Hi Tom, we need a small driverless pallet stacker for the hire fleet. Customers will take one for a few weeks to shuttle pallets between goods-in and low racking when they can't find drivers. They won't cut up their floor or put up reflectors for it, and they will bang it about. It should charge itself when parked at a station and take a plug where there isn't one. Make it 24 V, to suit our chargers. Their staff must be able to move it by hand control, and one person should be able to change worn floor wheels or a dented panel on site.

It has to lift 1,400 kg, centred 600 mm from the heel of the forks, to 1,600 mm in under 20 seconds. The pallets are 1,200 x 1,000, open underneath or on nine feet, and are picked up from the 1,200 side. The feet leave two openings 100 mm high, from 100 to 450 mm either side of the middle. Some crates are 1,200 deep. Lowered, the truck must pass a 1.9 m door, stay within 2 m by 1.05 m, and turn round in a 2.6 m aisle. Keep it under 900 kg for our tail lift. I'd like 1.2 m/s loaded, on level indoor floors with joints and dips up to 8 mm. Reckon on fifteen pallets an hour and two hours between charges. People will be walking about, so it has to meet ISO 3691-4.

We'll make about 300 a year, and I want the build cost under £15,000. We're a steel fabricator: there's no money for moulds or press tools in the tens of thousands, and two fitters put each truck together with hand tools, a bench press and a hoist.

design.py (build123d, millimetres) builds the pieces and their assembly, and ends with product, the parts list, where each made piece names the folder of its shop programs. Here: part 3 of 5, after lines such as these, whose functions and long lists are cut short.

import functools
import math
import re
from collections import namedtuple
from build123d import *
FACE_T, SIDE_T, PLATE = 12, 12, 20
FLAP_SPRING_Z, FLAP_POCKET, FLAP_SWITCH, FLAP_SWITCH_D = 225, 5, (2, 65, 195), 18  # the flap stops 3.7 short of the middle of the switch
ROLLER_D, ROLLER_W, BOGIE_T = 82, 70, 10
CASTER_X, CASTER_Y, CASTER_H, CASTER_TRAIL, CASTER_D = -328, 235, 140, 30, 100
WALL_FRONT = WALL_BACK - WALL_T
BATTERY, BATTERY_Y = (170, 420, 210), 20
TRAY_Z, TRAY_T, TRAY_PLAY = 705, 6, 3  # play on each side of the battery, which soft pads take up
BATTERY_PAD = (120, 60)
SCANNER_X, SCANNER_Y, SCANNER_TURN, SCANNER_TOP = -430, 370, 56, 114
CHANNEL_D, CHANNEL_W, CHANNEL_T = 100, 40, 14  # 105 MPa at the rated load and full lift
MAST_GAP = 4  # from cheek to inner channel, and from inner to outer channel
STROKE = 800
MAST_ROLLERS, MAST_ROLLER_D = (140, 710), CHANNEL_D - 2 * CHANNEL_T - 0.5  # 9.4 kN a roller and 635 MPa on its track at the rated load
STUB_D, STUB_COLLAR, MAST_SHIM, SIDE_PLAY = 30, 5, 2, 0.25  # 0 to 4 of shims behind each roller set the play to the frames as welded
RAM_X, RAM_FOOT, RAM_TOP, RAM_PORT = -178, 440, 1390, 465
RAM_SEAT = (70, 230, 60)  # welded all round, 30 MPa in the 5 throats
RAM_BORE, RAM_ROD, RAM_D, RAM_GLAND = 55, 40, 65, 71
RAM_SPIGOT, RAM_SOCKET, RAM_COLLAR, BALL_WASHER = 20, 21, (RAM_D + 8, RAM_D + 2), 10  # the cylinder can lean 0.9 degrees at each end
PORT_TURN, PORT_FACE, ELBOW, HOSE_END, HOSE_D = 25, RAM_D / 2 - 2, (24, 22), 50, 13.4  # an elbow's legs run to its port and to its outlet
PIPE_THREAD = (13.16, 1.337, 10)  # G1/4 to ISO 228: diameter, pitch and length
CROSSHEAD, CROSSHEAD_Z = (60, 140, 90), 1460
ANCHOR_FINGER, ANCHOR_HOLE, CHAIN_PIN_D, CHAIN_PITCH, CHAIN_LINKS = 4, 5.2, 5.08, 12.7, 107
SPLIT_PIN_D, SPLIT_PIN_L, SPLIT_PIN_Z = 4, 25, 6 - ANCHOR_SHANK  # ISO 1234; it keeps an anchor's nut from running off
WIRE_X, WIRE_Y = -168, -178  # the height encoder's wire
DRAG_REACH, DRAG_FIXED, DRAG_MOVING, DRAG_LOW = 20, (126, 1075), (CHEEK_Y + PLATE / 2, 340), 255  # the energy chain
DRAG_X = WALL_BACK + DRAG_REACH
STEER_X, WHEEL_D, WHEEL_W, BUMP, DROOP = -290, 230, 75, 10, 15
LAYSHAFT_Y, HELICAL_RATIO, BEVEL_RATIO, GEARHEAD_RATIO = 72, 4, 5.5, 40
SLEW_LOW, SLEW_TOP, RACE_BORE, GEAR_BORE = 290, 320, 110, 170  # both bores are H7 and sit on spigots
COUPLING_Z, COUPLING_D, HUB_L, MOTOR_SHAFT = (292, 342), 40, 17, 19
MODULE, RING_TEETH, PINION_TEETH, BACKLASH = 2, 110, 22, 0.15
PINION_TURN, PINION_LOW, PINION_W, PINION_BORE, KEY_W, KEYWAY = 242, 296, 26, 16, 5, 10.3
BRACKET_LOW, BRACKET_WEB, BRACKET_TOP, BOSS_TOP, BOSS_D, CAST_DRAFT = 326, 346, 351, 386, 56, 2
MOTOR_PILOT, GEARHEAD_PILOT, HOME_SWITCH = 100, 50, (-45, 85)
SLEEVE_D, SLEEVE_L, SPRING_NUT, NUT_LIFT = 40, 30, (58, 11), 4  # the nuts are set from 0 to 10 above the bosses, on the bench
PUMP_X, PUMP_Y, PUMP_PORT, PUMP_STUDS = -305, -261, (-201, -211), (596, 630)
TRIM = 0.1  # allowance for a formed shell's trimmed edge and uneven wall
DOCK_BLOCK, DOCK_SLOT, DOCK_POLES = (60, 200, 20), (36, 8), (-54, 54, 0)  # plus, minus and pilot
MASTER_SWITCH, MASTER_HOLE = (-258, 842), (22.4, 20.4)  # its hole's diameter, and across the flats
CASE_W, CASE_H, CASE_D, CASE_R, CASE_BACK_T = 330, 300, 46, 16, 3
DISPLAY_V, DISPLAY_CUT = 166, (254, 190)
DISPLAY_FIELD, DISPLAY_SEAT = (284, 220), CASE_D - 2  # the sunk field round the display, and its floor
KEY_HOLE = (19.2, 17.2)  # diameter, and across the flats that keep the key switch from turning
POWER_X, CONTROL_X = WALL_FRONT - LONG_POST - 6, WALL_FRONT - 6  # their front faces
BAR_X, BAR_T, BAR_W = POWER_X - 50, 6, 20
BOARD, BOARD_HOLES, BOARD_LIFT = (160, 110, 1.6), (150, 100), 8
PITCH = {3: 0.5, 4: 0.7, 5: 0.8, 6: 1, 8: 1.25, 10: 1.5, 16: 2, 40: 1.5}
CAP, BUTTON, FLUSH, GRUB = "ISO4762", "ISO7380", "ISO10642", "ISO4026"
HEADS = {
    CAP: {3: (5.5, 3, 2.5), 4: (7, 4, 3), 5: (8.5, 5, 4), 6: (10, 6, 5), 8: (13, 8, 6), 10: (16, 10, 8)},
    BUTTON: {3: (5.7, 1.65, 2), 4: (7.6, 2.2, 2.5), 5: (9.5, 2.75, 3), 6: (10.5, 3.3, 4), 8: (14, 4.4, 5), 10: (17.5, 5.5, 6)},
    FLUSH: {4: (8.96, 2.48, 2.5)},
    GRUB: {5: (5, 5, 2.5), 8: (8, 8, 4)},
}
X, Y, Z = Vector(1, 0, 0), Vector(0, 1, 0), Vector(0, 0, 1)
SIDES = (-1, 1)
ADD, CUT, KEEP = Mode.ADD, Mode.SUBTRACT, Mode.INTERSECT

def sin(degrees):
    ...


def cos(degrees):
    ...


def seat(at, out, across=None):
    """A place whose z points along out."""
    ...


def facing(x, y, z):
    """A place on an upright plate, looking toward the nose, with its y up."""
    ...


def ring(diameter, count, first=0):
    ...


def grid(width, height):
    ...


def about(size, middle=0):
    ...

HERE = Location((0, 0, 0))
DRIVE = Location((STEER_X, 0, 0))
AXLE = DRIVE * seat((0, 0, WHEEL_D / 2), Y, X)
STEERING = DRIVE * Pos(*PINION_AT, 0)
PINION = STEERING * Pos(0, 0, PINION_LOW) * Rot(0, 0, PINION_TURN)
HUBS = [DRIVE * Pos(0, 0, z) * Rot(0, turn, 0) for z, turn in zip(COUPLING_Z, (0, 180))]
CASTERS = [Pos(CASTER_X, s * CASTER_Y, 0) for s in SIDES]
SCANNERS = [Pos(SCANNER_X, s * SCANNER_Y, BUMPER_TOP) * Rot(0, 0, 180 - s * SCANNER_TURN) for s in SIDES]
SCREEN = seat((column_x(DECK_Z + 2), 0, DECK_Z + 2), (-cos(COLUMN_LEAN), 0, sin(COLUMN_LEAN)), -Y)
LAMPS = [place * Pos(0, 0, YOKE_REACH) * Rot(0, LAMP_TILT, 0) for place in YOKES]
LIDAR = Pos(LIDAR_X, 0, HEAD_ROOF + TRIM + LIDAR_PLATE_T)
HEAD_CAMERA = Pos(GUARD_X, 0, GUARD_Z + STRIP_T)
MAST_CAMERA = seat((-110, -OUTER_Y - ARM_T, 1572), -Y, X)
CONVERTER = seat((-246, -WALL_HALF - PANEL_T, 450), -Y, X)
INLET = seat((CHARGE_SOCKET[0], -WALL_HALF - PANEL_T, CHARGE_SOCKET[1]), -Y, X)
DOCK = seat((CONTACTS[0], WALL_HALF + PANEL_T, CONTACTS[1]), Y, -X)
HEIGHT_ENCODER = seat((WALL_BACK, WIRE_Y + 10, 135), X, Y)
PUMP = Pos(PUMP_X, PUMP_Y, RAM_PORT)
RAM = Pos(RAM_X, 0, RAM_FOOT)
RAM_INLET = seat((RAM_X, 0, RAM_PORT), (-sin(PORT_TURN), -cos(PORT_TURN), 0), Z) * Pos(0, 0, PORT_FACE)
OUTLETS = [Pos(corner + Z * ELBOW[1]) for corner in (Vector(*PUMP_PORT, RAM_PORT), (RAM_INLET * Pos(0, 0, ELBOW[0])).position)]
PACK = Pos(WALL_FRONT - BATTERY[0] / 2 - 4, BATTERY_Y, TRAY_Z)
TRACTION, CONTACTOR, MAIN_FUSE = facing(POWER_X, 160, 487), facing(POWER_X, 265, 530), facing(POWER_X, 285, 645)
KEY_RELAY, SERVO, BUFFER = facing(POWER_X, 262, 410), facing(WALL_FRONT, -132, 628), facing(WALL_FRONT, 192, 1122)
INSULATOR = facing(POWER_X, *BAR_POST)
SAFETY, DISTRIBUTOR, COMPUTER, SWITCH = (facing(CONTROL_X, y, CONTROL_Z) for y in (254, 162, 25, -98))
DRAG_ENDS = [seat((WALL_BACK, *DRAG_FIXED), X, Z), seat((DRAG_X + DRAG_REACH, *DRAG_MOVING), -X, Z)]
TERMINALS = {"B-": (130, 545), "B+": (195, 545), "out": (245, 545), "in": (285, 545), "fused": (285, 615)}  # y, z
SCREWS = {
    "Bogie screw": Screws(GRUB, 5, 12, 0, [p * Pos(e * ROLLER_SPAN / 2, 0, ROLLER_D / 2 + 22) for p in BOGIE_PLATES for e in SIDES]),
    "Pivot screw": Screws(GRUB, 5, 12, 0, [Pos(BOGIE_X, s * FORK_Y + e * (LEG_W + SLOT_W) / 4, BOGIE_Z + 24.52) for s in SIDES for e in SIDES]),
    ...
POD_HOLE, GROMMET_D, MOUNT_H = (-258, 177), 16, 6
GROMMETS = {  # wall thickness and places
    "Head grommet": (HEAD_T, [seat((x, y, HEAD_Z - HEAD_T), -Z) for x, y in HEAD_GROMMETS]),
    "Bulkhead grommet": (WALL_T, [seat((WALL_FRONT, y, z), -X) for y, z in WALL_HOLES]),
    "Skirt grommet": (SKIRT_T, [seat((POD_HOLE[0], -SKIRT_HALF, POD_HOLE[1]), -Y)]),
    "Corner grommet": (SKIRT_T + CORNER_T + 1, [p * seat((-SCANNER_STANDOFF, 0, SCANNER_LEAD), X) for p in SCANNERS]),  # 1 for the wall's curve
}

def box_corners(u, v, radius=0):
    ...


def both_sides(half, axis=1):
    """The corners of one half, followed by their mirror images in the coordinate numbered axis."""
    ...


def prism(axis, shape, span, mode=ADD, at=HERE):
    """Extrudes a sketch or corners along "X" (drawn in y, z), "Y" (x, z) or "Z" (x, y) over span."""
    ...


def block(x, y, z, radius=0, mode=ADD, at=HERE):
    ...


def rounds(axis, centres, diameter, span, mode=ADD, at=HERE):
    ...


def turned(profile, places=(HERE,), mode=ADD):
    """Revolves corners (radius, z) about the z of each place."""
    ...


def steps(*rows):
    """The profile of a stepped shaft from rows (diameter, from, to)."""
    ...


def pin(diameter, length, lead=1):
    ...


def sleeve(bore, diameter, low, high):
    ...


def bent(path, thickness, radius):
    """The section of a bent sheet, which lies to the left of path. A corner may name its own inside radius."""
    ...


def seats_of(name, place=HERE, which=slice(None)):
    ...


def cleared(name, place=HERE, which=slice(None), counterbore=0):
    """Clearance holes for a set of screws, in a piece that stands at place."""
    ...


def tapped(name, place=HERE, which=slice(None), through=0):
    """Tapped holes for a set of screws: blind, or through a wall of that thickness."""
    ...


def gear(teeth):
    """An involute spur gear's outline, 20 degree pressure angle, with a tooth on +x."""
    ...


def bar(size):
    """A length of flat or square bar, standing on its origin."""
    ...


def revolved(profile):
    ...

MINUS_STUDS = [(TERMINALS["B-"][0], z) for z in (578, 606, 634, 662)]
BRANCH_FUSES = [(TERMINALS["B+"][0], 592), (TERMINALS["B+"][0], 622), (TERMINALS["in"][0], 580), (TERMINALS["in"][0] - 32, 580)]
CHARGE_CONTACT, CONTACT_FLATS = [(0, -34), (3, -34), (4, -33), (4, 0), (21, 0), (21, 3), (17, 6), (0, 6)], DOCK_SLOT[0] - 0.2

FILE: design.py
def make_charge_contact():
    """One nut holds it to the block; the lug is clamped between that and a second nut, metal to metal."""
    with BuildPart() as contact:
        turned(CHARGE_CONTACT)
        block(about(50), about(CONTACT_FLATS), about(80), mode=KEEP)
    return contact.part


def make_vehicle_board():
    with BuildPart() as board:
        block(about(BOARD[0]), about(BOARD[1]), (0, BOARD[2]))
        rounds("Z", [*grid(*BOARD_HOLES), (0, 0)], 3.2, (0, BOARD[2]), CUT)
    return board.part


# Standard parts


def hexagon(flats):
    return ring(flats / cos(30), 6)


@functools.cache
def make_screw(kind, d, length):
    head, high, key = HEADS[kind][d]
    tip = [(0, -length), (0.38 * d, -length), (d / 2, 0.12 * d - length)]
    top = high if kind in (CAP, BUTTON) else 0
    rest = {
        CAP: [(d / 2, 0), (head / 2, 0), (head / 2, 0.9 * high), (head / 2 - 0.1 * high, high)],
        BUTTON: [(d / 2, 0), (head / 2, 0), (head / 2, 0.15 * high), (0.4 * head, 0.6 * high), (0.21 * head, high)],
        FLUSH: [(d / 2, -high), (head / 2, 0)],
        GRUB: [(d / 2, 0)],
    }[kind]
    with BuildPart() as screw:
        turned([*tip, *rest, (0, top)])
        prism("Z", hexagon(key), (top - 0.55 * high, top), CUT)
    return screw.part


def screws(name):
    kind, d, length, _, seats = SCREWS[name]
    return [place * make_screw(kind, d, length) for place in seats]


@functools.cache
def make_nut(d, flats, height):
    with BuildPart() as nut:
        prism("Z", hexagon(flats), (0, height))
        rounds("Z", [(0, 0)], d, (0, height), CUT)
    return nut.part


LUG_T = 2
LUG_NUTS = {6: (10, 5.2, 1.2), 8: (13, 6.8, 1.6)}  # across flats, height, and the captive washer's thickness


@functools.cache
def make_lug_nut(d):
    flats, height, washer = LUG_NUTS[d]
    with BuildPart() as nut:
        add(Pos(0, 0, washer) * make_nut(d, flats, height))
        turned(sleeve(d, 2 * d, 0, washer))
    return nut.part


@functools.cache
def make_ring(bore, diameter, low, high):
    """A bearing ring, shim, spacer or ring nut."""
    return revolved(sleeve(bore, diameter, low, high))


@functools.cache
def make_dowel(d, length):
    return revolved(pin(d, length, 0.5))


def make_chain_pin():
    """Its head lies on one side of the anchor, its groove just beyond the other."""
    return revolved(steps((8, -16, -14), (CHAIN_PIN_D, -14, 14.2), (4, 14.2, 14.95), (CHAIN_PIN_D, 14.95, 17)))


def make_pin_clip():
    with BuildPart() as clip:
        turned(sleeve(4, 9, 0, 0.7))
        block((0, 5), about(3.3), (0, 0.7), mode=CUT)
    return clip.part


def make_split_pin():
    """Half-round wire, bent double. Its eye lies against the anchor's shank, and its legs are bent back round the other side."""
    wire, half_shank = 1.85, 7.5
    with BuildPart() as split_pin:
        with BuildLine() as path:
            Line((-half_shank, 0), (half_shank, 0))
            neck = JernArc((half_shank, 0), X, 2.5, 55)
            JernArc(neck @ 1, neck % 1, (neck @ 1).Y / cos(55), -145)
            bend = JernArc((-half_shank, 0), -X, 2.4, -115)
            PolarLine(bend @ 1, SPLIT_PIN_L - 2 * half_shank - bend.length, direction=bend % 1)
        with BuildSketch(Plane.YZ.offset(half_shank)):
            Circle(wire)
            Rectangle(wire, 2 * wire, align=(Align.MIN, Align.CENTER), mode=KEEP)
        sweep(path=path.line)
        mirror(about=Plane.XZ)
    return split_pin.part



MOUTH = 2  # depth to the contact carrier
SOCKETS = {
    "Computer": (COMPUTER, 58, {
        "pc power": ("pluggable 5.08 2", -55, -35), "pc can": ("pluggable 3.81 3", -20, -35), "pc pendant": ("pluggable 3.81 4", 10, -35), "pc lan": ("RJ45", 45, -15),
        "pc aerial far": ("SMA", -50, 35), "pc display": ("USB-C", -20, 35), "pc camera": ("USB-A", 10, 35), "pc service": ("USB-A", 40, 35), "pc aerial near": ("SMA", 66, 35)}),
    "Ethernet switch": (SWITCH, 58, {
        "switch power": ("pluggable 3.81 2", 0, -40), "lan 1": ("RJ45", 0, -15), "lan 2": ("RJ45", 10, 10), "lan 3": ("RJ45", -10, 35)}),
    "Safety controller": (SAFETY, 60, {
        "safety supply": ("pluggable 3.81 5", 28, -36), "safety io": ("pluggable 3.81 12", -9, -36), "safety encoders": ("pluggable 3.81 12", 25, -12), "safety manual": ("pluggable 3.81 11", -26, -12),
        "safety scanners": ("pluggable 3.81 16", 4, 12), "safety stops": ("pluggable 3.81 16", 12, 36), "safety brakes": ("pluggable 3.81 4", -36, 36)}),
    "Buffer": (BUFFER, 36, {"buffer": ("pluggable 5.08 4", 0, -12)}),
    "Distributor": (DISTRIBUTOR, 55, {
        "battery side": ("pluggable 5.08 7", -10, -25), "clean side": ("pluggable 5.08 10", 0, 20)}),
    "Traction controller": (TRACTION, 44, {
        "traction signals": ("Mini-Fit 2x4", -35, -10), "traction feedback": ("Mini-Fit 2x5", -10, -50)}),
    "Steering drive": (SERVO, 36, {
        "servo signals": ("Micro-Fit 2x4", 35, 22), "servo feedback": ("Micro-Fit 2x3", 35, -22), "servo supply": ("Mega-Fit 2", -25, 22), "servo motor": ("Mega-Fit 2x2", -25, -22)}),
    "Battery": (PACK * seat((12, -BATTERY[1] / 2, 130), -Y, X), 0, {"battery signals": ("Micro-Fit 2x6", 0, 0)}),
    "Display": (SCREEN * seat((0, DISPLAY_V, 26), -Z, X), 0, {"display": ("USB-C", -40, 30)}),
}


def socket_size(kind):
    """Width and height of a socket's mouth."""
    *family, last = kind.split()
    if family[:1] == ["pluggable"]:
        return (3.81 * int(last) + 1.2, 11.4) if family[1] == "3.81" else (5.08 * int(last) + 0.4, 15.4)
    if family == ["Mega-Fit"]:
        return 13.2 if "x" in last else 7.5, 13.5
    if family:
        return (3 * int(last[2:]) + 1.4, 7.3) if family[0] == "Micro-Fit" else (4.2 * int(last[2:]) + 1.6, 10)
    return {"RJ45": (14, 13.4), "USB-C": (12.4, 7), "USB-A": (16.4, 8.4), "SMA": (8.4, 8.4), "SB175": (54.6, 25.6)}[kind]


def sockets(unit, at=HERE):
    _, face, table = SOCKETS[unit]
    for kind, u, v in table.values():
        wide, high = socket_size(kind)
        block(about(wide, u), about(high, v), (face - MOUTH, face), mode=CUT, at=at)


def module(unit, width):
    place, depth, _ = SOCKETS[unit]
    with BuildPart() as case:
        block(about(width), about(100), (0, depth), 3)
        block(about(20), about(128), (0, 3), 4)
        sockets(unit)
        cleared("Module screw", place)
    return case.part


def make_safety_controller():
    return module("Safety controller", 104)


def make_distributor():
    return module("Distributor", 70)

def make_ethernet_switch():
    return module("Ethernet switch", 44)


def make_computer():
    with BuildPart() as case:
        block(about(160), about(110), (0, 58), 4)
        block(about(188), about(96), (0, 3), 4)
        for k in range(-7, 8):
            block(about(5, 10 * k), (47, 55), (6, 58), mode=CUT)
        sockets("Computer")
        cleared("Module screw", COMPUTER)
    return case.part


PHASE_Z = (440, 470, 500)
PHASE_Y, MOTOR_STUD = 118, (-84, -36)


def make_traction_controller():
    home, top = TRACTION.position, POWER_X - BAR_X
    poles = [(home.Y - TERMINALS[t][0], TERMINALS[t][1] - home.Z) for t in ("B-", "B+")]
    phases = [(home.Y - PHASE_Y, z - home.Z) for z in PHASE_Z]
    with BuildPart() as case:
        block(about(120), about(155), (0, 6), 5)
        block(about(116), about(126), (6, 44), 8)
        for centres, d in ((poles, 8), (phases, 6)):
            rounds("Z", centres, 18, (6, top))
            rounds("Z", centres, d, (top, top + 14))
        sockets("Traction controller")
        cleared("Controller screw", TRACTION)
    return case.part


def make_steering_drive():
    with BuildPart() as case:
        block(about(122), about(60), (0, 4), 3)
        block(about(100), about(74), (0, 36), 3)
        sockets("Steering drive")
        cleared("Servo screw", SERVO)
    return case.part


def make_buffer():
    with BuildPart() as case:
        block(about(96), about(20), (0, 4), 3)
        block(about(70), about(56), (0, 36), 3)
        sockets("Buffer")
        cleared("Buffer screw", BUFFER)
    return case.part


def make_bar_insulator():
    with BuildPart() as column:
        turned(steps((6, -6, 0), (20, 0, POWER_X - BAR_X)))
        tapped("Insulator screw", INSULATOR)
    return column.part


def make_contactor():
    home, top = CONTACTOR.position, POWER_X - BAR_X
    with BuildPart() as case:
        block(about(62), (-50, 28), (0, 4), 4)
        block(about(62), (0, 28), (4, top), 4)
        rounds("Y", [(0, 23)], 40, (-48, 0))
        rounds("Z", [(home.Y - TERMINALS[t][0], TERMINALS[t][1] - home.Z) for t in ("in", "out")], 8, (top, top + 14))
        cleared("Switchgear screw", CONTACTOR)
    return case.part


def make_main_fuse():
    top, reach = POWER_X - BAR_X, MAIN_FUSE.position.Z - TERMINALS["fused"][1]
    with BuildPart() as holder:
        block(about(54), about(20), (0, 4), 4)
        block(about(28), about(86), (0, top), 6)
        block(about(20), about(28), (top, top + 9), 3)
        rounds("Z", [(0, s * reach) for s in SIDES], 8, (top, top + 14))
        cleared("Switchgear screw", MAIN_FUSE)
    return holder.part


def make_branch_fuse():
    with BuildPart() as fuse:
        prism("Z", hexagon(19), (0, 26))
        turned(steps((6, -BAR_T, 36)))
    return fuse.part


def make_terminal_stud():
    with BuildPart() as stud:
        prism("Z", hexagon(17), (0, 4))
        turned(steps((8, -BAR_T, 18)))
    return stud.part


def make_key_relay():
    with BuildPart() as relay:
        block(about(28), about(28), (0, 26), 2)
        block(about(14), (0, 29), (0, 4), 4)
        cleared("Switchgear screw", KEY_RELAY, slice(4, 5))
    return relay.part


# The faces on which ring lugs lie
MINUS_LUGS, FUSE_LUGS = ([facing(BAR_X - BAR_T - high, y, z) for y, z in studs] for high, studs in ((4, MINUS_STUDS), (26, BRANCH_FUSES)))
MAIN_LUG = MAIN_FUSE * Pos(0, MAIN_FUSE.position.Z - TERMINALS["fused"][1], POWER_X - BAR_X)
PUMP_LUGS = [PUMP * facing(-76, 18, z - RAM_PORT) for z in PUMP_STUDS]
PHASE_LUGS, MOTOR_LUGS = [facing(BAR_X, PHASE_Y, z) for z in PHASE_Z], [DRIVE * facing(*MOTOR_STUD, z) for z in PHASE_Z]
DOCK_LUGS = [DOCK * seat((0, v, -6.8), -Z) for v in DOCK_POLES]

BATTERY_PORTS = {"main": (-45, 230), "dock": (25, 230), "inlet": (-50, -230)}
PORT_Z = 180


def make_battery():
    with BuildPart() as case:
        block(about(BATTERY[0]), about(BATTERY[1]), (0, BATTERY[2]))
        fillet(case.edges(), 6)
        for x, y in BATTERY_PORTS.values():
            block(about(62, x), about(42, y * 0.99), (PORT_Z, PORT_Z + 24))
            wide, high = socket_size("SB175")
            block(about(wide, x), about(high, y), (PORT_Z, PORT_Z + MOUTH), mode=CUT)
        for y in (-150, 150):
            block((BATTERY[0] / 2, BATTERY[0] / 2 + 4), about(40, y), (20, 190))
        for left, right in (about(116, s * 125) for s in SIDES):  # two handles, folded down
            prism("X", bent([(left, 175), (left, 120), (right, 120), (right, 175)], 9, 6), (-BATTERY[0] / 2 - 9, -BATTERY[0] / 2))
        sockets("Battery", PACK.inverse() * SOCKETS["Battery"][0])
    return case.part


def make_battery_pad():
    """It is drawn squeezed; its ends are skived to lead the battery in."""
    long, high = BATTERY_PAD
    with BuildPart() as pad:
        prism("Y", both_sides([(long / 2, 0), (long / 2 - 20, TRAY_PLAY)], 0), about(high))
    return pad.part


def make_converter():
    with BuildPart() as case:
        block((-38, 38), about(190), (0, 40), 3)
        block((-32, -8), about(216), (0, 3), 3)
        cleared("Converter screw", CONVERTER)
    return case.part


def make_charge_inlet():
    with BuildPart() as inlet:
        block(about(62), about(60), (0, 3), 5)
        block(about(52), about(30), (-42, 0), 2)
        block(about(46), about(22), (-22, 3), 2, CUT)
        prism("X", [(13, 3), (18, 3), (15, 13, 1), (13, 13)], about(58))  # drip lip
        cleared("Inlet screw", INLET)
    return inlet.part


SWITCH_SPINDLE = steps((12, -8, -4), (8, -4, 8))


def make_battery_switch():
    with BuildPart() as switch:
        turned(steps((22, -30, 0)))
        block(about(MASTER_HOLE[1] - 0.4), about(30), (-30, 0), mode=KEEP)
        block((-20, 52), about(94), (0, 6), 4)
        block((-16, 48), about(86), (2, 6), 2, CUT)
        turned(steps((30, 2, 8)))
        turned(SWITCH_SPINDLE, mode=CUT)
    return switch.part


def make_switch_handle():
    with BuildPart() as handle:
        prism("X", both_sides([(44, 8), (44, 22, 6), (16, 28, 20)], 0), about(22))
        turned(SWITCH_SPINDLE)
        turned(steps((9, 26, 28)), mode=CUT)
        turned([(0, 26), (3.5, 26), (3.5, 27.5, 1), (0, 27.5)])
    return handle.part


def make_pump_unit():
    """Tank below, valve block in the middle, motor and its start solenoid above; the pressure elbow reaches through the bulkhead."""
    back, (port_x, port_y) = WALL_FRONT - PUMP_X, (PUMP_PORT[0] - PUMP_X, PUMP_PORT[1] - PUMP_Y)
    with BuildPart() as pump:
        block((back - 125, back), about(112), about(56))
        for front, corner, low in ((-97, -45, -246), (-70, -35, -275)):  # tank and sump: 3.1 L of oil, of which the cylinder takes 1.9
            prism("Z", [(back - 2, 54, 14), (front, 54, 14), (front, 6, 14), (corner, -54, 14), (back - 2, -54, 14)], (low, -28))
        turned([(0, 28), (55, 28), (55, 215, 12), (0, 215)])
        block((-76, -45), (-14, 34), (105, 185), 4)
        rounds("X", [(18, z - RAM_PORT) for z in PUMP_STUDS], 8, (-90, -76))
        rounds("X", [(38, 0)], 32, (-98, -60))
        rounds("Z", [(-78, 8)], 28, (-28, -14))  # filler and breather
        block((back - 20, back), about(22, port_y), about(22))
        add(elbow(port_x - back).moved(seat((back, port_y, 0), X, Z)))
        cleared("Pump screw", PUMP)
    return pump.part


def elbow(reach):
    """An adjustable G1/4 elbow with its lock nut. The port's face is z = 0, and the outlet points along x."""
    d, _, long = PIPE_THREAD
    with BuildPart() as fitting:
        turned(steps((d, -long, reach)))
        prism("Z", hexagon(19), (0, 7))
        block(about(14), about(14), about(14, reach))
        rounds("X", [(0, reach)], d, (0, ELBOW[1]))
        rounds("Z", [(0, 0)], 6, (-long, reach + 3), CUT)
        rounds("X", [(0, reach)], 5, (0, ELBOW[1]), CUT)
    return fitting.part


def make_ram_elbow():
    return elbow(ELBOW[0])


def make_hose_end():
    """Swivel nut, stem and crimped ferrule."""
    d, _, long = PIPE_THREAD
    with BuildPart() as fitting:
        prism("Z", hexagon(19), (0, 16))
        turned(steps((10, 16, 22), (18, 22, HOSE_END)))
        turned(steps((d, 0, long), (4, long, HOSE_END)), mode=CUT)
    return fitting.part


def make_cylinder_barrel():
    length = RAM_TOP - RAM_FOOT
    with BuildPart() as barrel:
        turned(steps((RAM_SPIGOT, -BALL_WASHER - RAM_SEAT[2] - 0.5, 0), (RAM_D, 0, length - 30), (RAM_GLAND, length - 30, length)))
        turned(steps((RAM_BORE, 40, 90 + STROKE), (RAM_ROD, 90 + STROKE, length)), mode=CUT)
        turned(steps((6, -PORT_FACE, -12), (PIPE_THREAD[0], -12, 0), (22, 0, 3)), [RAM.inverse() * RAM_INLET], CUT)  # the port
        rounds("Z", [(0, 0)], 10, (RAM_PORT - RAM_FOOT - 5, 40), CUT)
        tapped("Cylinder screw", RAM)
    return barrel.part


def make_cylinder_rod():
    head = CROSSHEAD_Z - RAM_FOOT
    shoulder = head - BALL_WASHER
    return revolved(steps((RAM_BORE - 0.1, 40, 90), (RAM_ROD - 0.1, 90, shoulder), (RAM_SPIGOT, shoulder, head + 5.5), (15, head + 5.5, head + 14.5), (RAM_SPIGOT, head + 14.5, head + 19)))


def make_spherical_washer():
    return make_ring(RAM_SOCKET, 36, 0, BALL_WASHER)  # ball and cup drawn as one ring


def make_height_encoder():
    home = HEIGHT_ENCODER.position
    with BuildPart() as case:
        block(about(54), about(70), (0, 60), 6)
        block((0, 24), about(100), (0, 4), 4)
        rounds("Y", [(WIRE_Y - home.Y, WIRE_X - home.X)], 12, (35, 52))
        cleared("Encoder screw", HEIGHT_ENCODER)
    return case.part


def make_wire_end():
    return revolved(steps((4, -20, -6), (10, -6, 0), (6, 0, 12)))


SENSOR_L = 50


def make_barrel_sensor():
    """M12 x 1 body; its sensing face lies on z = 0."""
    return revolved(steps((8, -SENSOR_L, -43), (10, -43, -36), (12, -36, 0)))


def make_pallet_switch():
    return revolved(steps((8, -SENSOR_L, -43), (16, -43, -36), (FLAP_SWITCH_D, -36, 0)))  # M18 x 1, shielded up to its face


def make_spring_nut():
    diameter, high = SPRING_NUT
    with BuildPart() as nut:
        turned(sleeve(SLEEVE_D, diameter, 0, high))
        for turn in range(45, 360, 90):
            block(about(5, diameter / 2), about(6), (0, high), mode=CUT, at=Rot(0, 0, turn))
    return nut.part


def make_gearbox_case():
    axle = (0, WHEEL_D / 2)
    with BuildPart() as case:
        turned([(0, 44), (75, 44, 6), (75, 108, 14), (0, 108)], [seat((0, 0, axle[1]), Y)])
        block(about(76), (44, 104), (axle[1], 240), 14)
        rounds("Z", [(0, LAYSHAFT_Y)], 130, (236, 280))
        rounds("Z", [(0, 0)], 90, (236, 280))
        rounds("Z", [(0, 0)], 212, (276, SLEW_LOW))
        turned([(75, SLEW_LOW), (GEAR_BORE / 2 - 0.015, SLEW_LOW), (GEAR_BORE / 2 - 0.015, SLEW_LOW + 3, 0.5), (75, SLEW_LOW + 3)])  # the spigot of the slewing bearing's outer ring
        rounds("Y", [axle], 130, (56, 98), CUT)
        rounds("Y", [axle], 45, (44, 104), CUT)
        rounds("Z", [(0, LAYSHAFT_Y)], 30, (170, 274), CUT)
        rounds("Z", [(0, LAYSHAFT_Y)], 118, (244, 268), CUT)
        rounds("Z", [(0, 0)], 30, (244, SLEW_LOW), CUT)
        tapped("Gear ring screw", DRIVE, through=14)
    return case.part


def make_gearbox_output():
    """Wheel flange, shaft and crown wheel; the teeth of the gearbox are drawn as their pitch faces."""
    with BuildPart() as shaft:
        crown = [(22.45, 86), (45, 86), (45, LAYSHAFT_Y + 8.6), (62, LAYSHAFT_Y + 11.7), (62, 97.8), (22.45, 97.8), (22.45, 103.8), (0, 103.8)]
        turned([(0, 8), (24.95, 8), (24.95, 20), (54, 20), (54, 36), (30, 36), (30, 43.8), (22.45, 43.8), *crown])
        tapped("Wheel screw", AXLE, through=16)
    return shaft.part


def make_gearbox_layshaft():
    return revolved([(0, 160), (8.2, 160), (11.3, 177), (11.3, 182), (14.95, 182), (14.95, 244.2), (57.4, 244.2), (57.4, 267.8), (14.95, 267.8), (14.95, 273), (0, 273)])


def make_gearbox_input():
    with BuildPart() as pinion:
        turned(steps((28.4, 244.2, 269), (29.9, 269, SLEW_LOW + 0.2), (36, SLEW_LOW + 0.2, COUPLING_Z[0])))
        shaft_end(DRIVE.inverse() * HUBS[0])
    return pinion.part


def shaft_end(place):
    """A keyed shaft end for a hub of the coupling."""
    turned(pin(MOTOR_SHAFT, HUB_L, 0.5), [place])
    block((0, 12), about(6), (1, HUB_L - 1), at=place)


JAW = both_sides([(r * cos(15), r * sin(15)) for r in (10.5, COUPLING_D / 2 - 0.2)])


def make_coupling_hub():
    with BuildPart() as hub:
        turned(sleeve(MOTOR_SHAFT, COUPLING_D, 0, HUB_L))
        rounds("X", [(0, HUB_L / 2)], SCREWS["Hub screw"].d, (0, COUPLING_D / 2), CUT)
        block((0, 12.3), about(6), (0, HUB_L), mode=CUT)  # keyway to DIN 6885
        for turn in (60, 180, 300):
            prism("Z", JAW, (HUB_L, HUB_L + 14), at=Rot(0, 0, turn))
    return hub.part


def make_coupling_spider():
    span = (HUB_L, COUPLING_Z[1] - COUPLING_Z[0] - HUB_L)
    with BuildPart() as spider:
        turned(sleeve(12, COUPLING_D - 2, *span))
        for turn in range(0, 360, 60):
            prism("Z", JAW, span, CUT, Rot(0, 0, turn))
    return spider.part


def make_traction_motor():
    low = BRACKET_TOP
    with BuildPart() as motor:
        block(about(140), about(140), (low, low + 12), 12)
        turned(steps((MOTOR_PILOT - 0.05, low - 6, low), (136, low + 12, low + 35), (132, low + 35, low + 205), (136, low + 205, low + 230)))
        block((MOTOR_STUD[0], -40), about(26, MOTOR_STUD[1]), (PHASE_Z[0] - 15, PHASE_Z[-1] + 15), 4)
        rounds("X", [(MOTOR_STUD[1], z) for z in PHASE_Z], 6, (MOTOR_STUD[0] - 14, MOTOR_STUD[0]))
        turned(steps((25, low - 6, low + 25), (80, low + 25, low + 210), (25, low + 210, low + 230)), mode=CUT)
        cleared("Motor screw", DRIVE)
    return motor.part


BRAKE_DISCS = [(96, 4, 10), (66, 31, 36)]  # 7 and 2 Nm: diameter, and heights over the motor


def make_traction_rotor():
    low = BRACKET_TOP
    with BuildPart() as rotor:  # with the discs of both brake stages
        turned(steps((24.9, COUPLING_Z[1], low + 40), (79, low + 40, low + 195), (24.9, low + 195, low + 266), (11.9, low + 266, low + 305)))
        for d, *span in BRAKE_DISCS:
            rounds("Z", [(0, 0)], d, span, at=Pos(0, 0, low + 230))
        shaft_end(DRIVE.inverse() * HUBS[1])
    return rotor.part


def make_traction_brake():
    """Two spring-applied stages, one on the other, each with its own disc and coil."""
    top = [Pos(0, 0, BRACKET_TOP + 230)]
    with BuildPart() as brake:
        turned(steps((124, 0, 27), (120, 27, 29), (124, 29, 50)), top)
        turned(steps((26, 0, 36), (12, 36, 50)), top, CUT)
        for d, low, high in BRAKE_DISCS:
            turned(steps((d + 4, low - 0.2, high + 0.2)), top, CUT)
    return brake.part


def make_traction_encoder():
    low = BRACKET_TOP + 280
    return revolved([(6, low), (29, low), (29, low + 32, 4), (0, low + 32), (0, low + 26), (6, low + 26)])


def make_wheel_centre():
    with BuildPart() as wheel:
        turned([(25, 8), (82, 8, 5), (86, -WHEEL_W / 2), (95, -WHEEL_W / 2), (95, WHEEL_W / 2), (86, WHEEL_W / 2), (84, 20, 5), (25, 20)])
        cleared("Wheel screw", AXLE)
    return wheel.part


def make_drive_tyre():
    return revolved(both_sides([(95, WHEEL_W / 2), (WHEEL_D / 2, WHEEL_W / 2, 8)]))


def make_slewing_gear():
    with BuildPart() as outer:
        extrude(Pos(0, 0, SLEW_LOW + 4) * Rot(0, 0, PINION_TURN + 180 / RING_TEETH) * gear(RING_TEETH), SLEW_TOP - SLEW_LOW - 4, dir=Z)
        rounds("Z", [(0, 0)], 212, (SLEW_LOW, SLEW_LOW + 4))
        turned(steps((GEAR_BORE, SLEW_LOW, 303), (176, 303, 311), (GEAR_BORE, 311, SLEW_TOP)), mode=CUT)
        rounds("Z", [HOME_SWITCH], 14, (SLEW_TOP - 6, SLEW_TOP), CUT)
        cleared("Gear ring screw", DRIVE, counterbore=11)
    return outer.part


def make_slewing_race():
    with BuildPart() as inner:
        turned([(RACE_BORE / 2, 294), (84.95, 294), (84.95, 303.05), (87.95, 303.05), (87.95, 310.95), (84.95, 310.95), (84.95, BRACKET_LOW), (RACE_BORE / 2, BRACKET_LOW)])
        tapped("Slewing screw", DRIVE)
    return inner.part


def make_steering_gearhead():
    low = BRACKET_TOP
    with BuildPart() as case:
        turned(steps((GEARHEAD_PILOT - 0.05, BRACKET_LOW, low), (88, low, low + 10), (60, low + 10, low + 62)))
        block(about(60), about(60), (low + 62, low + 80), 6)
        turned(steps((22, BRACKET_LOW, low + 10), (48, low + 10, low + 60), (14, low + 60, low + 80)), mode=CUT)
        cleared("Gearhead screw", STEERING)
    return case.part


def make_steering_output():
    top = BRACKET_TOP - PINION_LOW
    with BuildPart() as shaft:  # planet carrier, shaft and key
        turned(steps((PINION_BORE - 0.01, 2, PINION_W), (21.9, PINION_W, top + 10.1), (47.8, top + 10.1, top + 45)))
        block((0, KEYWAY - 0.3), about(KEY_W), (4, PINION_W - 2))
        tapped("Pinion screw", PINION)
    return shaft.part


def make_steering_motor():
    low = BRACKET_TOP + 80
    with BuildPart() as motor:
        block(about(60), about(60), (low, low + 98), 8)
        turned(steps((56, low + 98, low + 122)))
        turned(steps((14, low, low + 12), (32, low + 12, low + 88), (14, low + 88, low + 112)), mode=CUT)
    return motor.part


def make_steering_rotor():
    low = BRACKET_TOP + 80
    return revolved(steps((13.9, low - 34.8, low + 12.2), (31, low + 12.2, low + 87.8), (13.9, low + 87.8, low + 110)))


def make_caster_plate():
    with BuildPart() as plate:
        block(about(100), about(100), (CASTER_H - 8, CASTER_H), 10)
        turned(steps((40, CASTER_H - 32, CASTER_H - 27), (24.9, CASTER_H - 27, CASTER_H - 14), (78, CASTER_H - 14, CASTER_H - 8)))
        cleared("Caster screw", CASTERS[0], slice(4))
    return plate.part


def make_caster_fork():
    axle, top = (CASTER_TRAIL, CASTER_D / 2), CASTER_H - 20
    with BuildPart() as fork:
        turned(sleeve(25, 78, CASTER_H - 26.9, CASTER_H - 14.05))
        for s in SIDES:
            prism("Y", [(-28, top), (28, top), (axle[0] + 20, axle[1] - 14, 12), (axle[0] - 12, axle[1] - 14, 12)], (s * 22.2, s * 27))
        rounds("Y", [axle], 14.9, about(60))
    return fork.part


def make_caster_wheel():
    return revolved(both_sides([(7.5, 22), (16, 22), (16, 14), (38, 14), (38, 20), (CASTER_D / 2, 20, 6)]))


def make_load_roller():
    return revolved(both_sides([(20.5, ROLLER_W / 2 - 14), (23.49, ROLLER_W / 2 - 14), (23.49, ROLLER_W / 2), (ROLLER_D / 2, ROLLER_W / 2, 4)]))


def make_mast_roller():
    pad = MAST_GAP + CHANNEL_W - CHANNEL_T - SIDE_PLAY
    return revolved([(27, 3), (MAST_ROLLER_D / 2, 3, 1), (MAST_ROLLER_D / 2, 29, 1), (14, 29), (14, pad), (0, pad), (0, 25.7), (27, 25.7)])


def make_scanner():
    with BuildPart() as case:
        block(about(60), about(60), (64, SCANNER_TOP - 4), 5)
        tapped("Scanner screw", SCANNERS[0], slice(4))
    return case.part


def make_scanner_optics():
    return revolved([(0, 36), (23, 36), (17, 64), (0, 64)])


def make_scanner_cap():
    return revolved([(0, 26), (26, 26, 3), (26, 36), (0, 36)])


def make_lidar():
    with BuildPart() as case:
        turned([(0, 0), (50, 0), (50, 30), (0, 30)])
        tapped("Lidar screw", LIDAR)
    return case.part


def make_lidar_optics():
    return revolved([(0, 30), (47, 30), (43, 62, 6), (0, 62)])


def make_head_camera():
    with BuildPart() as case:
        prism("X", box_corners(about(124), (0, 24), 6), about(26))
        rounds("X", [(y, 12) for y in (-47, -12, 12, 47)], 11, (-13, -11.5), CUT)
        tapped("Head camera screw", HEAD_CAMERA)
    return case.part


def make_mast_camera():
    with BuildPart() as case:
        block(about(38), about(84), (0, 32), 12)
        rounds("X", [(v, 16) for v in (-15, 15)], 20, (18, 22))
        rounds("Y", [(-6, 16)], 12, (40, 47))  # the cap of its spare socket
        tapped("Mast camera screw", MAST_CAMERA)
    return case.part


def make_line_lamp():
    with BuildPart() as lamp:
        turned([(0, -24), (20, -24, 14), (20, 22), (0, 22)])
        rounds("Y", [(0, 0)], 12, about(44))
        tapped("Lamp screw", LAMPS[0], slice(2))
    return lamp.part


def make_lamp_lens():
    return revolved([(0, 22), (17, 22), (15, 26, 3), (0, 26)])


def make_display():
    wide, high = DISPLAY_CUT
    with BuildPart() as case:
        block(about(wide + 14), about(high + 14, DISPLAY_V), (DISPLAY_SEAT + 2 * TRIM, DISPLAY_SEAT + 3), 8)
        block(about(wide - 1), about(high - 1, DISPLAY_V), (26, DISPLAY_SEAT + 1), 6)
        rounds("Z", [(u, DISPLAY_V + v) for u, v in grid(238, 120)], 11, (CASE_BACK_T, 26))
        block(about(222), about(160, DISPLAY_V), (DISPLAY_SEAT + 1, DISPLAY_SEAT + 3), mode=CUT)
        tapped("Display screw", SCREEN)
        sockets("Display", SCREEN.inverse() * SOCKETS["Display"][0])
    return case.part


def make_display_glass():
    return bar((222, 160, 1.5))


def panel_device(thread, behind, head, allowance=0):
    """A part that is pushed through a wall and held by a ring nut; head is its profile outside."""
    return revolved([(0, -behind), (thread / 2, -behind), (thread / 2, allowance), *((r, z + allowance, *edge) for r, z, *edge in head)])


def make_push_button():
    return panel_device(19, 16, [(11, 0), (11, 1.5), (9.5, 3), (8, 3), (8, 5, 1), (0, 5)], TRIM)


def make_key_switch():
    with BuildPart() as switch:
        add(panel_device(19, 16, [(11, 0), (11, 3), (7, 5), (0, 5)]))
        prism("X", box_corners(about(18), (4, 26), 5), about(4))
        for s in SIDES:
            block(about(2, s * (KEY_HOLE[1] / 2 + 0.9)), about(20), (-16, 0), mode=CUT)
    return switch.part


def make_side_port():
    return panel_device(19, 14, [(13, 0), (13, 20, 4), (0, 20)], TRIM)


def make_stop_button():
    return panel_device(22, 40, [(14, 0), (14, 10), (10, 10), (10, 16), (19, 18), (19, 30, 5), (0, 31)])


def make_beacon():
    return panel_device(22, 14, [(18, 0), (18, 44, 16), (0, 44)])


def make_sounder():
    return panel_device(22, 24, [(19, 0), (19, 6, 2), (14, 6), (14, 4), (0, 4)], 2 * TRIM)


def make_tie_mount():
    with BuildPart() as mount:
        block(about(28), about(28), (0, 2), 3)
        block(about(14), about(12), (2, MOUNT_H))
        block(about(5), about(12), (2, 4), mode=CUT)
    return mount.part


@functools.cache
def make_grommet(wall, outside=GROMMET_D, inside=GROMMET_D - 3):
    hole, bore = outside / 2, inside / 2
    return revolved([(bore, -wall - 2), (hole - 0.5, -wall - 2), (hole + 0.5, -wall), (hole, -wall), (hole, 0), (hole + 2.5, 0), (hole + 2.5, 1.5), (bore, 1.5)])


def grommets(name):
    wall, places = GROMMETS[name]
    return [place * make_grommet(wall) for place in places]


def make_chain_end():
    with BuildPart() as bracket:
        block(about(48), about(18), (0, 4), 3)
        block(about(22), about(18), (4, DRAG_REACH + 6))
        rounds("X", [(0, DRAG_REACH)], 8, about(22), CUT)
        cleared("Chain end screw", DRAG_ENDS[0], slice(2))
    return bracket.part


def make_energy_chain():
    (fixed, top), (moving, end) = DRAG_FIXED, DRAG_MOVING
    radius = (moving - fixed) / 2 - 0.1
    with BuildPart() as chain:  # its links drawn as one band
        for half, mode in ((6, ADD), (4.5, CUT)):
            low = DRAG_LOW - radius - half
            path = [(fixed - half, top - 11), (fixed - half, low), (moving + half, low), (moving + half, end - 11)]
            prism("X", bent(path, 2 * half, radius - half), about(2 * half, DRAG_X), mode)
    return chain.part


PENDANT_STOP = Pos(0, 50, 30)
STOP_BLOCK = steps((22, -20, -3), (16, -3, 0))  # its contact block, behind a 16 mm hole


def make_pendant():
    with BuildPart() as pendant:
        block(about(64), about(150), (0, 30), 12)
        fillet(pendant.edges().group_by(Axis.Z)[-1], 5)
        rounds("Z", [(s * 14, v) for s in SIDES for v in (-36, -8, 20)], 16, (30, 32))
        prism("X", box_corners(about(60, -10), (8, 22), 5), (32, 38))  # the enabling switch
        turned(STOP_BLOCK, [PENDANT_STOP], CUT)
    return pendant.part


def make_pendant_stop():
    return revolved([*STOP_BLOCK[:-1], (9, 0), (9, 7), (15, 8), (15, 16, 4), (0, 16)])


def make_aerial():
    with BuildPart() as aerial:
        add(panel_device(10, 11, [(7, 0), (7, 22, 6), (0, 22)], TRIM))
        turned([(0, 0), (5.5, 0), (5, 70), (3.5, 215, 3), (0, 215)], [Pos(0, 0, 15) * Rot(0, 42, 0)])
    return aerial.part


# The pieces

BLACK_COAT, BLACK_PLASTIC, ZINC_PLATE = "#1e2021 paint", "#1b1c1e plastic", "zinc steel"
MADE = {
    ("structural steel S355", BLACK_COAT): """Bulkhead, Leg, Leg tie, Near outer channel, Far outer channel, Cylinder seat, Anchor bridge, Caster shelf,
        Near inner channel, Far inner channel, Mast foot, Top beam, Crosshead, Roller stub,
        Fork, Fork doubler, Carriage face, Carriage top, Carriage beam, Carriage cheek, Carriage side, Heel gusset,
        Head plate, Camera guard, Lamp yoke, Camera bracket, Conduit bracket, Scanner hood""",
    ("mild steel S235", BLACK_COAT): """Mast yoke, Near skirt, Far skirt, Bumper ledge, Side post, Top frame, Cover lug, Panel lug, Battery tray, Long post, Short post, Lidar post,
        Loom rail, Fork tube, Flap carrier, Flap lug, Flap peg, Column back, Conduit, Bumper plate, Bumper rail, Hatch, Fork prop""",
    ("steel DC01", BLACK_COAT): "Pallet flap, Column, Column strip, Screen back, Near panel, Far panel, Pod, Corner plate",
    ("cast steel", BLACK_COAT): "Fork tip",
    ("ductile iron", "dark grey paint"): "Ring bracket",
    ("structural steel S355", ZINC_PLATE): "Bogie plate, Guide block, End washer, Centring ring, Spring sleeve",
    ("mild steel S235", ZINC_PLATE): "Pinion washer",
    ("steel DC01", ZINC_PLATE): "Battery strap, Lacing bar, Chain trough",
    ("steel C45", "blackened steel"): "Roller axle, Sheave",
    ("alloy steel 42CrMo4", "blackened steel"): "Bogie pin, Sheave axle, Steering pinion",
    ("alloy steel 42CrMo4", ZINC_PLATE): "Chain anchor",
    ("hardened shaft steel", "steel"): "Guide rod",
    ("phosphor bronze", "bronze"): "Guide bush",
    ("spring steel", "blackened steel"): "Drive spring",
    ("stainless steel 304", "stainless steel"): "Flap spring, Block shim, Hatch plate",
    ("aluminium 5052-H32", "aluminium"): "Power plate, Control plate",
    ("aluminium 5052-H32", BLACK_COAT): "Lidar plate, Rating plate",
    ("copper", "tin"): "Minus bar, Plus bar, Link bar, Charge contact",
    ("acetal (POM)", BLACK_PLASTIC): "Pinion shroud",
    ("phenolic laminate", BLACK_PLASTIC): "Dock block",
    ("ABS", "#d8241a paint"): "Nose cover",
    ("ABS", BLACK_PLASTIC): "Deck, Head shell, Screen housing, Cover hook",
    ("FR4", "green plastic"): "Vehicle board",
}


def unit(name, finish, grams, *threads, **words):
    return {"bought": name, "finish": finish, "grams": grams, **words} | ({"threads": list(threads)} if threads else {})


def thread(male, d, pitch, low, high, place=HERE):
    return {"male": male, "d": d, "pitch": pitch, "from": (place * Pos(0, 0, low)).position, "to": (place * Pos(0, 0, high)).position}


def holes_for(name, place, which=slice(None)):
    _, d, length, grip, _ = SCREWS[name]
    return [thread(False, d, PITCH[d], -grip, -length - 2 * PITCH[d], s) for s in seats_of(name, place, which)]


def pipe_thread(male, place=HERE):
    d, pitch, long = PIPE_THREAD
    return thread(male, d, pitch, -long, 0, place)


def studs_for(place, *terminals):
    return [thread(True, 8, PITCH[8], 0, 14, place.inverse() * facing(BAR_X, *TERMINALS[t])) for t in terminals]


def lug_studs(place, d, lugs):
    return [thread(True, d, PITCH[d], 0, 14, place.inverse() * lug) for lug in lugs]


GEARBOX = "upright helical-bevel gearbox 22:1 with taper roller bearings, oil bath and lip seals"
MOTOR = "AC traction motor 24 V 1.5 kW 5.5 Nm at 2590 rpm, 3400 rpm at most, with a two-stage spring brake of 2 + 7 Nm, 0.4 + 0.9 A, and a safety encoder with two separate outputs"
GEARHEAD = "planetary gearbox 40:1 with servo motor 24 V 400 W 1.27 Nm and a multiturn safety encoder with two separate outputs"
SLEWING = "sealed four-point slewing bearing 110 x 224 with centring bores, 110 teeth of module 2"
CYLINDER = f"single-acting hydraulic cylinder {RAM_BORE}/{RAM_ROD} x {STROKE}, 180 bar, with spigot ends, wiper and hose-burst valve"
CASTER, WHEEL = "swivel castor 100 x 40, polyurethane, 450 kg", "drive wheel 230 x 75, polyurethane on iron"
MAST_ROLLER, SHEAVE_BEARING = "combined mast roller bearing 30 x 71.5 with thrust pad", "sealed full-complement roller bearing SL045005 25 x 47 x 30"
SCANNER, LIDAR_UNIT = "safety laser scanner 270 degrees 24 V 4 W with four switched fields", "3D navigation lidar 360 degrees, passive PoE 24 V 10 W"
LAMP, DISPLAY = "blue LED line projector 24 V 6 W", "10.4 inch panel touchscreen, USB-C, 5 V 7 W"
MASTER_UNIT = "lockable rotary battery switch 22 mm, 24 V 6 A"
ENERGY_CHAIN = "energy chain 9 x 9 inside, R 42, 1015 long, with end brackets and strain relief"
PENDANT_UNIT = "hand pendant 24 V 1 W with two-channel stop button and three-position enabling switch, CAN with 120 ohm terminator, and a 60 N pot magnet in its back"
DRIVE_INPUTS = "key input, precharge, two isolated safe torque off inputs, and isolated CAN with 120 ohm terminator"
BOUGHT = {
    "Load roller": unit("load roller 82 x 70, polyurethane on steel", "#55524c plastic", 900),
    "Roller bearing inner": {"bought": "BEARING 6204"},
    "Roller bearing outer": {"bought": "BEARING 6204"},
    "Roller shim": unit("shim washer DIN 988 20 x 28 x 1", "steel", 2),
    "Bogie bush": unit("wrapped PTFE-lined bush ISO 3547 20 x 23 x 10", "bronze", 8),
    "Caster plate": unit(CASTER, ZINC_PLATE, 850),
    "Caster fork": unit(CASTER, ZINC_PLATE, 800),
    "Caster wheel": unit(CASTER, "#c98a1b plastic", 1100),
    "Slewing race": unit(SLEWING, "steel", 3200, *holes_for("Slewing screw", DRIVE)),
    "Slewing gear": unit(SLEWING, "steel", 3300),
    "Gearbox case": unit(GEARBOX, "dark grey paint", 11500, *holes_for("Gear ring screw", DRIVE)),

    "Gearbox input": unit(GEARBOX, "steel", 290),
    "Gearbox layshaft": unit(GEARBOX, "steel", 2200),
    "Gearbox output": unit(GEARBOX, "steel", 3500, *holes_for("Wheel screw", AXLE)),
    "Coupling hub": unit("jaw coupling hub, size 19, bore 19 with keyway and M5 set screw hole", "steel", 140, thread(False, 5, PITCH[5], -7.5, 0, seats_of("Hub screw", HUBS[0])[0])),
    "Coupling spider": unit("jaw coupling spider, size 19, 98 Shore A, 17 Nm, 34 at most, for 0.2 of offset", "#b02a20 plastic", 7, material="TPU"),
    "Spring nut": unit("slotted ring nut KMK 8, M40 x 1.5, with locking insert", "steel", 110, thread(False, SLEEVE_D, PITCH[SLEEVE_D], 0, SPRING_NUT[1])),
    "Wheel centre": unit(WHEEL, "dark grey paint", 4600),
    "Drive tyre": unit(WHEEL, "#c98a1b plastic", 1200),
    "Traction motor": unit(MOTOR, "aluminium", 10500, *lug_studs(DRIVE, 6, MOTOR_LUGS)),
    "Traction rotor": unit(MOTOR, "steel", 5500),
    "Traction brake": unit(MOTOR, ZINC_PLATE, 3200),
    "Traction encoder": unit(MOTOR, BLACK_PLASTIC, 250),
    "Steering gearhead": unit(GEARHEAD, "aluminium", 1200),
    "Steering motor": unit(GEARHEAD, BLACK_COAT, 1100),
    "Steering rotor": unit(GEARHEAD, "steel", 400),
    "Steering output": unit(GEARHEAD, "steel", 500, *holes_for("Pinion screw", PINION)),
    "Sheave bearing inner": unit(SHEAVE_BEARING, "steel", 100),
    "Sheave bearing outer": unit(SHEAVE_BEARING, "steel", 140),
    "Mast roller race": unit(MAST_ROLLER, "steel", 220),
    "Mast roller": unit(MAST_ROLLER, "steel", 410),
    "Mast shim": unit("pack of shim washers DIN 988 30 x 42, 4 x 0.5", "steel", 11),
    "Cylinder barrel": unit(CYLINDER, BLACK_COAT, 8600, *holes_for("Cylinder screw", RAM), pipe_thread(False, RAM.inverse() * RAM_INLET)),
    "Cylinder rod": unit(CYLINDER, "chrome", 10000),
    "Spherical washer": unit("spherical washer with its cup, DIN 6319 C and D for M20", "blackened steel", 55),
    "Cylinder collar": {"bought": f"push-in grommet {RAM_COLLAR[0]} x {PLATE}, bore {RAM_COLLAR[1]}", "finish": "black rubber", "material": "rubber NBR"},
    "Chain pin": unit(f"hardened clevis pin {CHAIN_PIN_D} x 31 with head and groove, for leaf chain BL444", "steel", 5),
    "Pin clip": {"bought": "DIN6799 4", "flexible": True},
    "Flap pin": {"bought": "ISO2338 8x14"},
    "Anchor nut": {"bought": "ISO4032 M16"},
    "Anchor lock nut": {"bought": "ISO4035 M16"},
    "Split pin": unit(f"split pin ISO 1234 {SPLIT_PIN_D} x {SPLIT_PIN_L}", ZINC_PLATE, 3, set=True),
    "Terminal nut": {"bought": "ISO4032 M8"},
    "Contact nut": {"bought": "ISO4032 M8"},
    **{f"{size} lug nut": unit(f"nut M{d} with captive conical spring washer", ZINC_PLATE, grams, thread(False, d, PITCH[d], 0, sum(LUG_NUTS[d][1:]))) for size, d, grams in (("Small", 6, 3), ("Large", 8, 7))},
    "Pump unit": unit("hydraulic power pack 24 V 2.2 kW, 7.2 L/min, 180 bar, with 3.5 L tank, start solenoid, check, relief and proportional lowering valves", "dark grey paint", 16300,
                      *lug_studs(PUMP, 8, PUMP_LUGS), pipe_thread(True, PUMP.inverse() * OUTLETS[0])),
    "Ram elbow": unit("adjustable hydraulic elbow G1/4, 315 bar", ZINC_PLATE, 55, pipe_thread(True), pipe_thread(True, RAM_INLET.inverse() * OUTLETS[1])),
    "Hose end": unit("crimped hose end DN6 with G1/4 swivel, 60 degree cone", ZINC_PLATE, 55, pipe_thread(False, Pos(0, 0, PIPE_THREAD[2]))),
    "Height encoder": unit("draw-wire encoder 2 m, 24 V, 4 to 20 mA", "aluminium", 450),
    "Draw wire end": unit("M6 swivel end of the draw wire", "steel", 8, thread(True, 6, 1, 0, 12)),
    **{f"{name} switch": unit("flush inductive proximity switch M12 x 1, 4 mm range, 24 V", "nickel", 30, thread(True, 12, 1, -36, 0)) for name in ("Home", "Mast")},
    "Pallet switch": unit("flush inductive proximity switch M18 x 1, 8 mm range, 24 V", "nickel", 50, thread(True, FLAP_SWITCH_D, 1, -36, 0)),
    "Pallet switch nut": unit("thin nut M18 x 1 for a proximity switch", "nickel", 8, thread(False, FLAP_SWITCH_D, 1, 0, 4)),
    "Creep switch": unit("flush inductive safety switch M12 x 1 with two outputs, 4 mm range, 24 V", "nickel", 30, thread(True, 12, 1, -36, 0)),
    "Switch nut": unit("thin nut M12 x 1 for a proximity switch", "nickel", 4, thread(False, 12, 1, 0, 4)),
    "Tip sensor": unit("photoelectric proximity sensor M12 x 1, 24 V", "nickel", 30, thread(True, 12, 1, -36, 0)),
    "Battery": unit("lithium iron phosphate battery 24 V 100 Ah, 150 A, 350 A for 20 s, in a steel case with handles, with BMS protection on isolated CAN, thermistors, output contactor, "
                    "and two charge ports, each with an 80 A fuse and a relay that closes on its pilot", "#2c4a78 paint", 32000),
    "Battery pad": unit("self-adhesive cellular rubber strip 60 x 5, 120 long", "black rubber", 8, material="rubber EPDM"),
    "Battery switch": unit(MASTER_UNIT, BLACK_PLASTIC, 70, thread(True, 22, 1, -30, 0)),
    "Switch handle": unit(MASTER_UNIT, "#5e1712 plastic", 25),
    "Key relay": unit("relay 24 V 30 A with coil diode and mounting tab", BLACK_PLASTIC, 35),
    "Traction controller": unit(f"AC motor controller 24 V 240 A with {DRIVE_INPUTS}", BLACK_PLASTIC, 1100, *studs_for(TRACTION, "B-", "B+"), *lug_studs(TRACTION, 6, PHASE_LUGS)),
    "Contactor": unit("line contactor 24 V 250 A with mirror contact and coil suppressor", BLACK_PLASTIC, 450, *studs_for(CONTACTOR, "in", "out")),
    "Main fuse": unit("ANL fuse 200 A in its holder", BLACK_PLASTIC, 160, *studs_for(MAIN_FUSE, "fused"), *lug_studs(MAIN_FUSE, 8, [MAIN_LUG])),
    **{f"{name} fuse": unit(f"M6 stud fuse {amps} A 58 V", "#b02a20 plastic", 35, thread(True, 6, 1, -BAR_T, 0), thread(True, 6, 1, 26, 36)) for name, amps in (
        ("Pump", 125), ("Steering", 25), ("Control", 12), ("Key", 2))},
    "Terminal stud": unit("M8 brass terminal stud", "brass", 16, thread(True, 8, PITCH[8], -BAR_T, 0), thread(True, 8, PITCH[8], 4, 18)),
    "Bar insulator": unit("glass-polyester standoff insulator 20 x 50, M6 stud and insert", "#b02a20 plastic", 35, thread(True, 6, PITCH[6], -6, 0), *holes_for("Insulator screw", INSULATOR)),
    "Steering drive": unit(f"servo drive 24 V 25 A with {DRIVE_INPUTS}", BLACK_COAT, 350),
    "Computer": unit("fanless x86 industrial computer 24 V 35 W with Wi-Fi, attitude sensor and two CAN ports, the second with 120 ohm terminator", "aluminium", 1400),
    "Ethernet switch": unit("industrial Ethernet switch 24 V 3 W with passive PoE", "dark grey paint", 300),
    "Safety controller": unit("safety controller 24 V 8 W with two safe encoder inputs, mode and enabling inputs, delayed outputs, two two-pole safe brake outputs of 2 A, and CAN", "#e8c21a plastic", 540),
    "Buffer": unit("supercapacitor buffer module 24 V 3 A, 200 J, with decoupled input", "grey plastic", 170),
    "Distributor": unit("fused power distributor 24 V, two separate rails of 4 ways, 2 to 10 A", "grey plastic", 260),
    "Converter": unit("isolated DC-DC converter 24 V to 24 V 200 W", "aluminium", 700),
    "Charge inlet": unit("SB120 charge socket with pilot contact in a panel frame", "#5e1712 plastic", 220),
    "Conduit bush": unit("ribbed open end bush for round tube 14 x 1", BLACK_PLASTIC, 1),
    "Tie mount": unit("self-adhesive cable tie mount 28 x 28", BLACK_PLASTIC, 2),
    **{name: {"bought": f"push-in grommet {GROMMET_D} x {wall}", "finish": "black rubber", "material": "rubber EPDM"} for name, (wall, _) in GROMMETS.items()},
    "Energy chain": unit(ENERGY_CHAIN, BLACK_PLASTIC, 65),
    "Chain end": unit(ENERGY_CHAIN, BLACK_PLASTIC, 12),
    "Pendant": unit(PENDANT_UNIT, BLACK_PLASTIC, 300),
    "Pendant stop": unit(PENDANT_UNIT, "#c21f1a plastic", 10),
    "Trough spacer": unit("steel spacer 4.3 x 10 x 8", ZINC_PLATE, 4),
    "Shell washer": unit("rubber washer 14 x 20 x 2.5", "black rubber", 0.5, material="rubber EPDM"),  # drawn squeezed
    "Board spacer": unit("nylon spacer 3.2 x 6 x 8", "white plastic", 0.2),
    "Lidar": unit(LIDAR_UNIT, BLACK_COAT, 500, *holes_for("Lidar screw", LIDAR)),
    "Lidar optics": unit(LIDAR_UNIT, "#8d9298 plastic", 330),
    "Status lamp": unit("LED dome lamp 24 V 2 W, M22", "#d9ffe4 plastic", 45, thread(True, 22, 1, -14, 0)),
    "Sounder": unit("panel sounder 24 V 1 W, M22", BLACK_PLASTIC, 30, thread(True, 22, 1, -24, 0)),
    "Head camera": unit("stereo depth camera, USB 5 V 2 W", "#2b2d30 paint", 120, *holes_for("Head camera screw", HEAD_CAMERA)),
    "Mast camera": unit("time-of-flight pallet camera, passive PoE 24 V 8 W", BLACK_COAT, 180, *holes_for("Mast camera screw", MAST_CAMERA)),
    "Line lamp": unit(LAMP, BLACK_COAT, 110, *holes_for("Lamp screw", LAMPS[0], slice(2))),
    "Lamp lens": unit(LAMP, "#3f78ff plastic", 5),
    "Display": unit(DISPLAY, BLACK_COAT, 1100, *holes_for("Display screw", SCREEN)),
    "Display glass": unit(DISPLAY, "#6f8fd0 plastic", 130),
    "Key switch": unit("key switch 19 mm 24 V 2 A, off, automatic and manual, with a contact for each mode", "dark grey plastic", 30, thread(True, 19, 1, -16, 0)),
    "Push button": unit("push button 19 mm 24 V 2 A", "stainless steel", 18, thread(True, 19, 1, -16, 0)),
    "Reset button": unit("blue push button 19 mm 24 V 2 A", "#2a78c8 plastic", 18, thread(True, 19, 1, -16, 0)),
    "Pendant port": unit("12-pole panel socket and plug for the hand pendant, 19 mm", BLACK_PLASTIC, 25, thread(True, 19, 1, -14, 0)),
    "Service port": unit("capped USB panel socket, 19 mm", BLACK_PLASTIC, 20, thread(True, 19, 1, -14, 0)),
    "Aerial": unit("Wi-Fi aerial on a bulkhead mount, M10", BLACK_PLASTIC, 30, thread(True, 10, 1, -11, 0)),
    "Stop button": unit("emergency stop button 22 mm, two break contacts, 24 V 3 A", "#c21f1a plastic", 60, thread(True, 22, 1, -40, 0)),
    "Stop plate": unit("yellow backing washer 60 mm for a stop button", "#e8d24a plastic", 3),
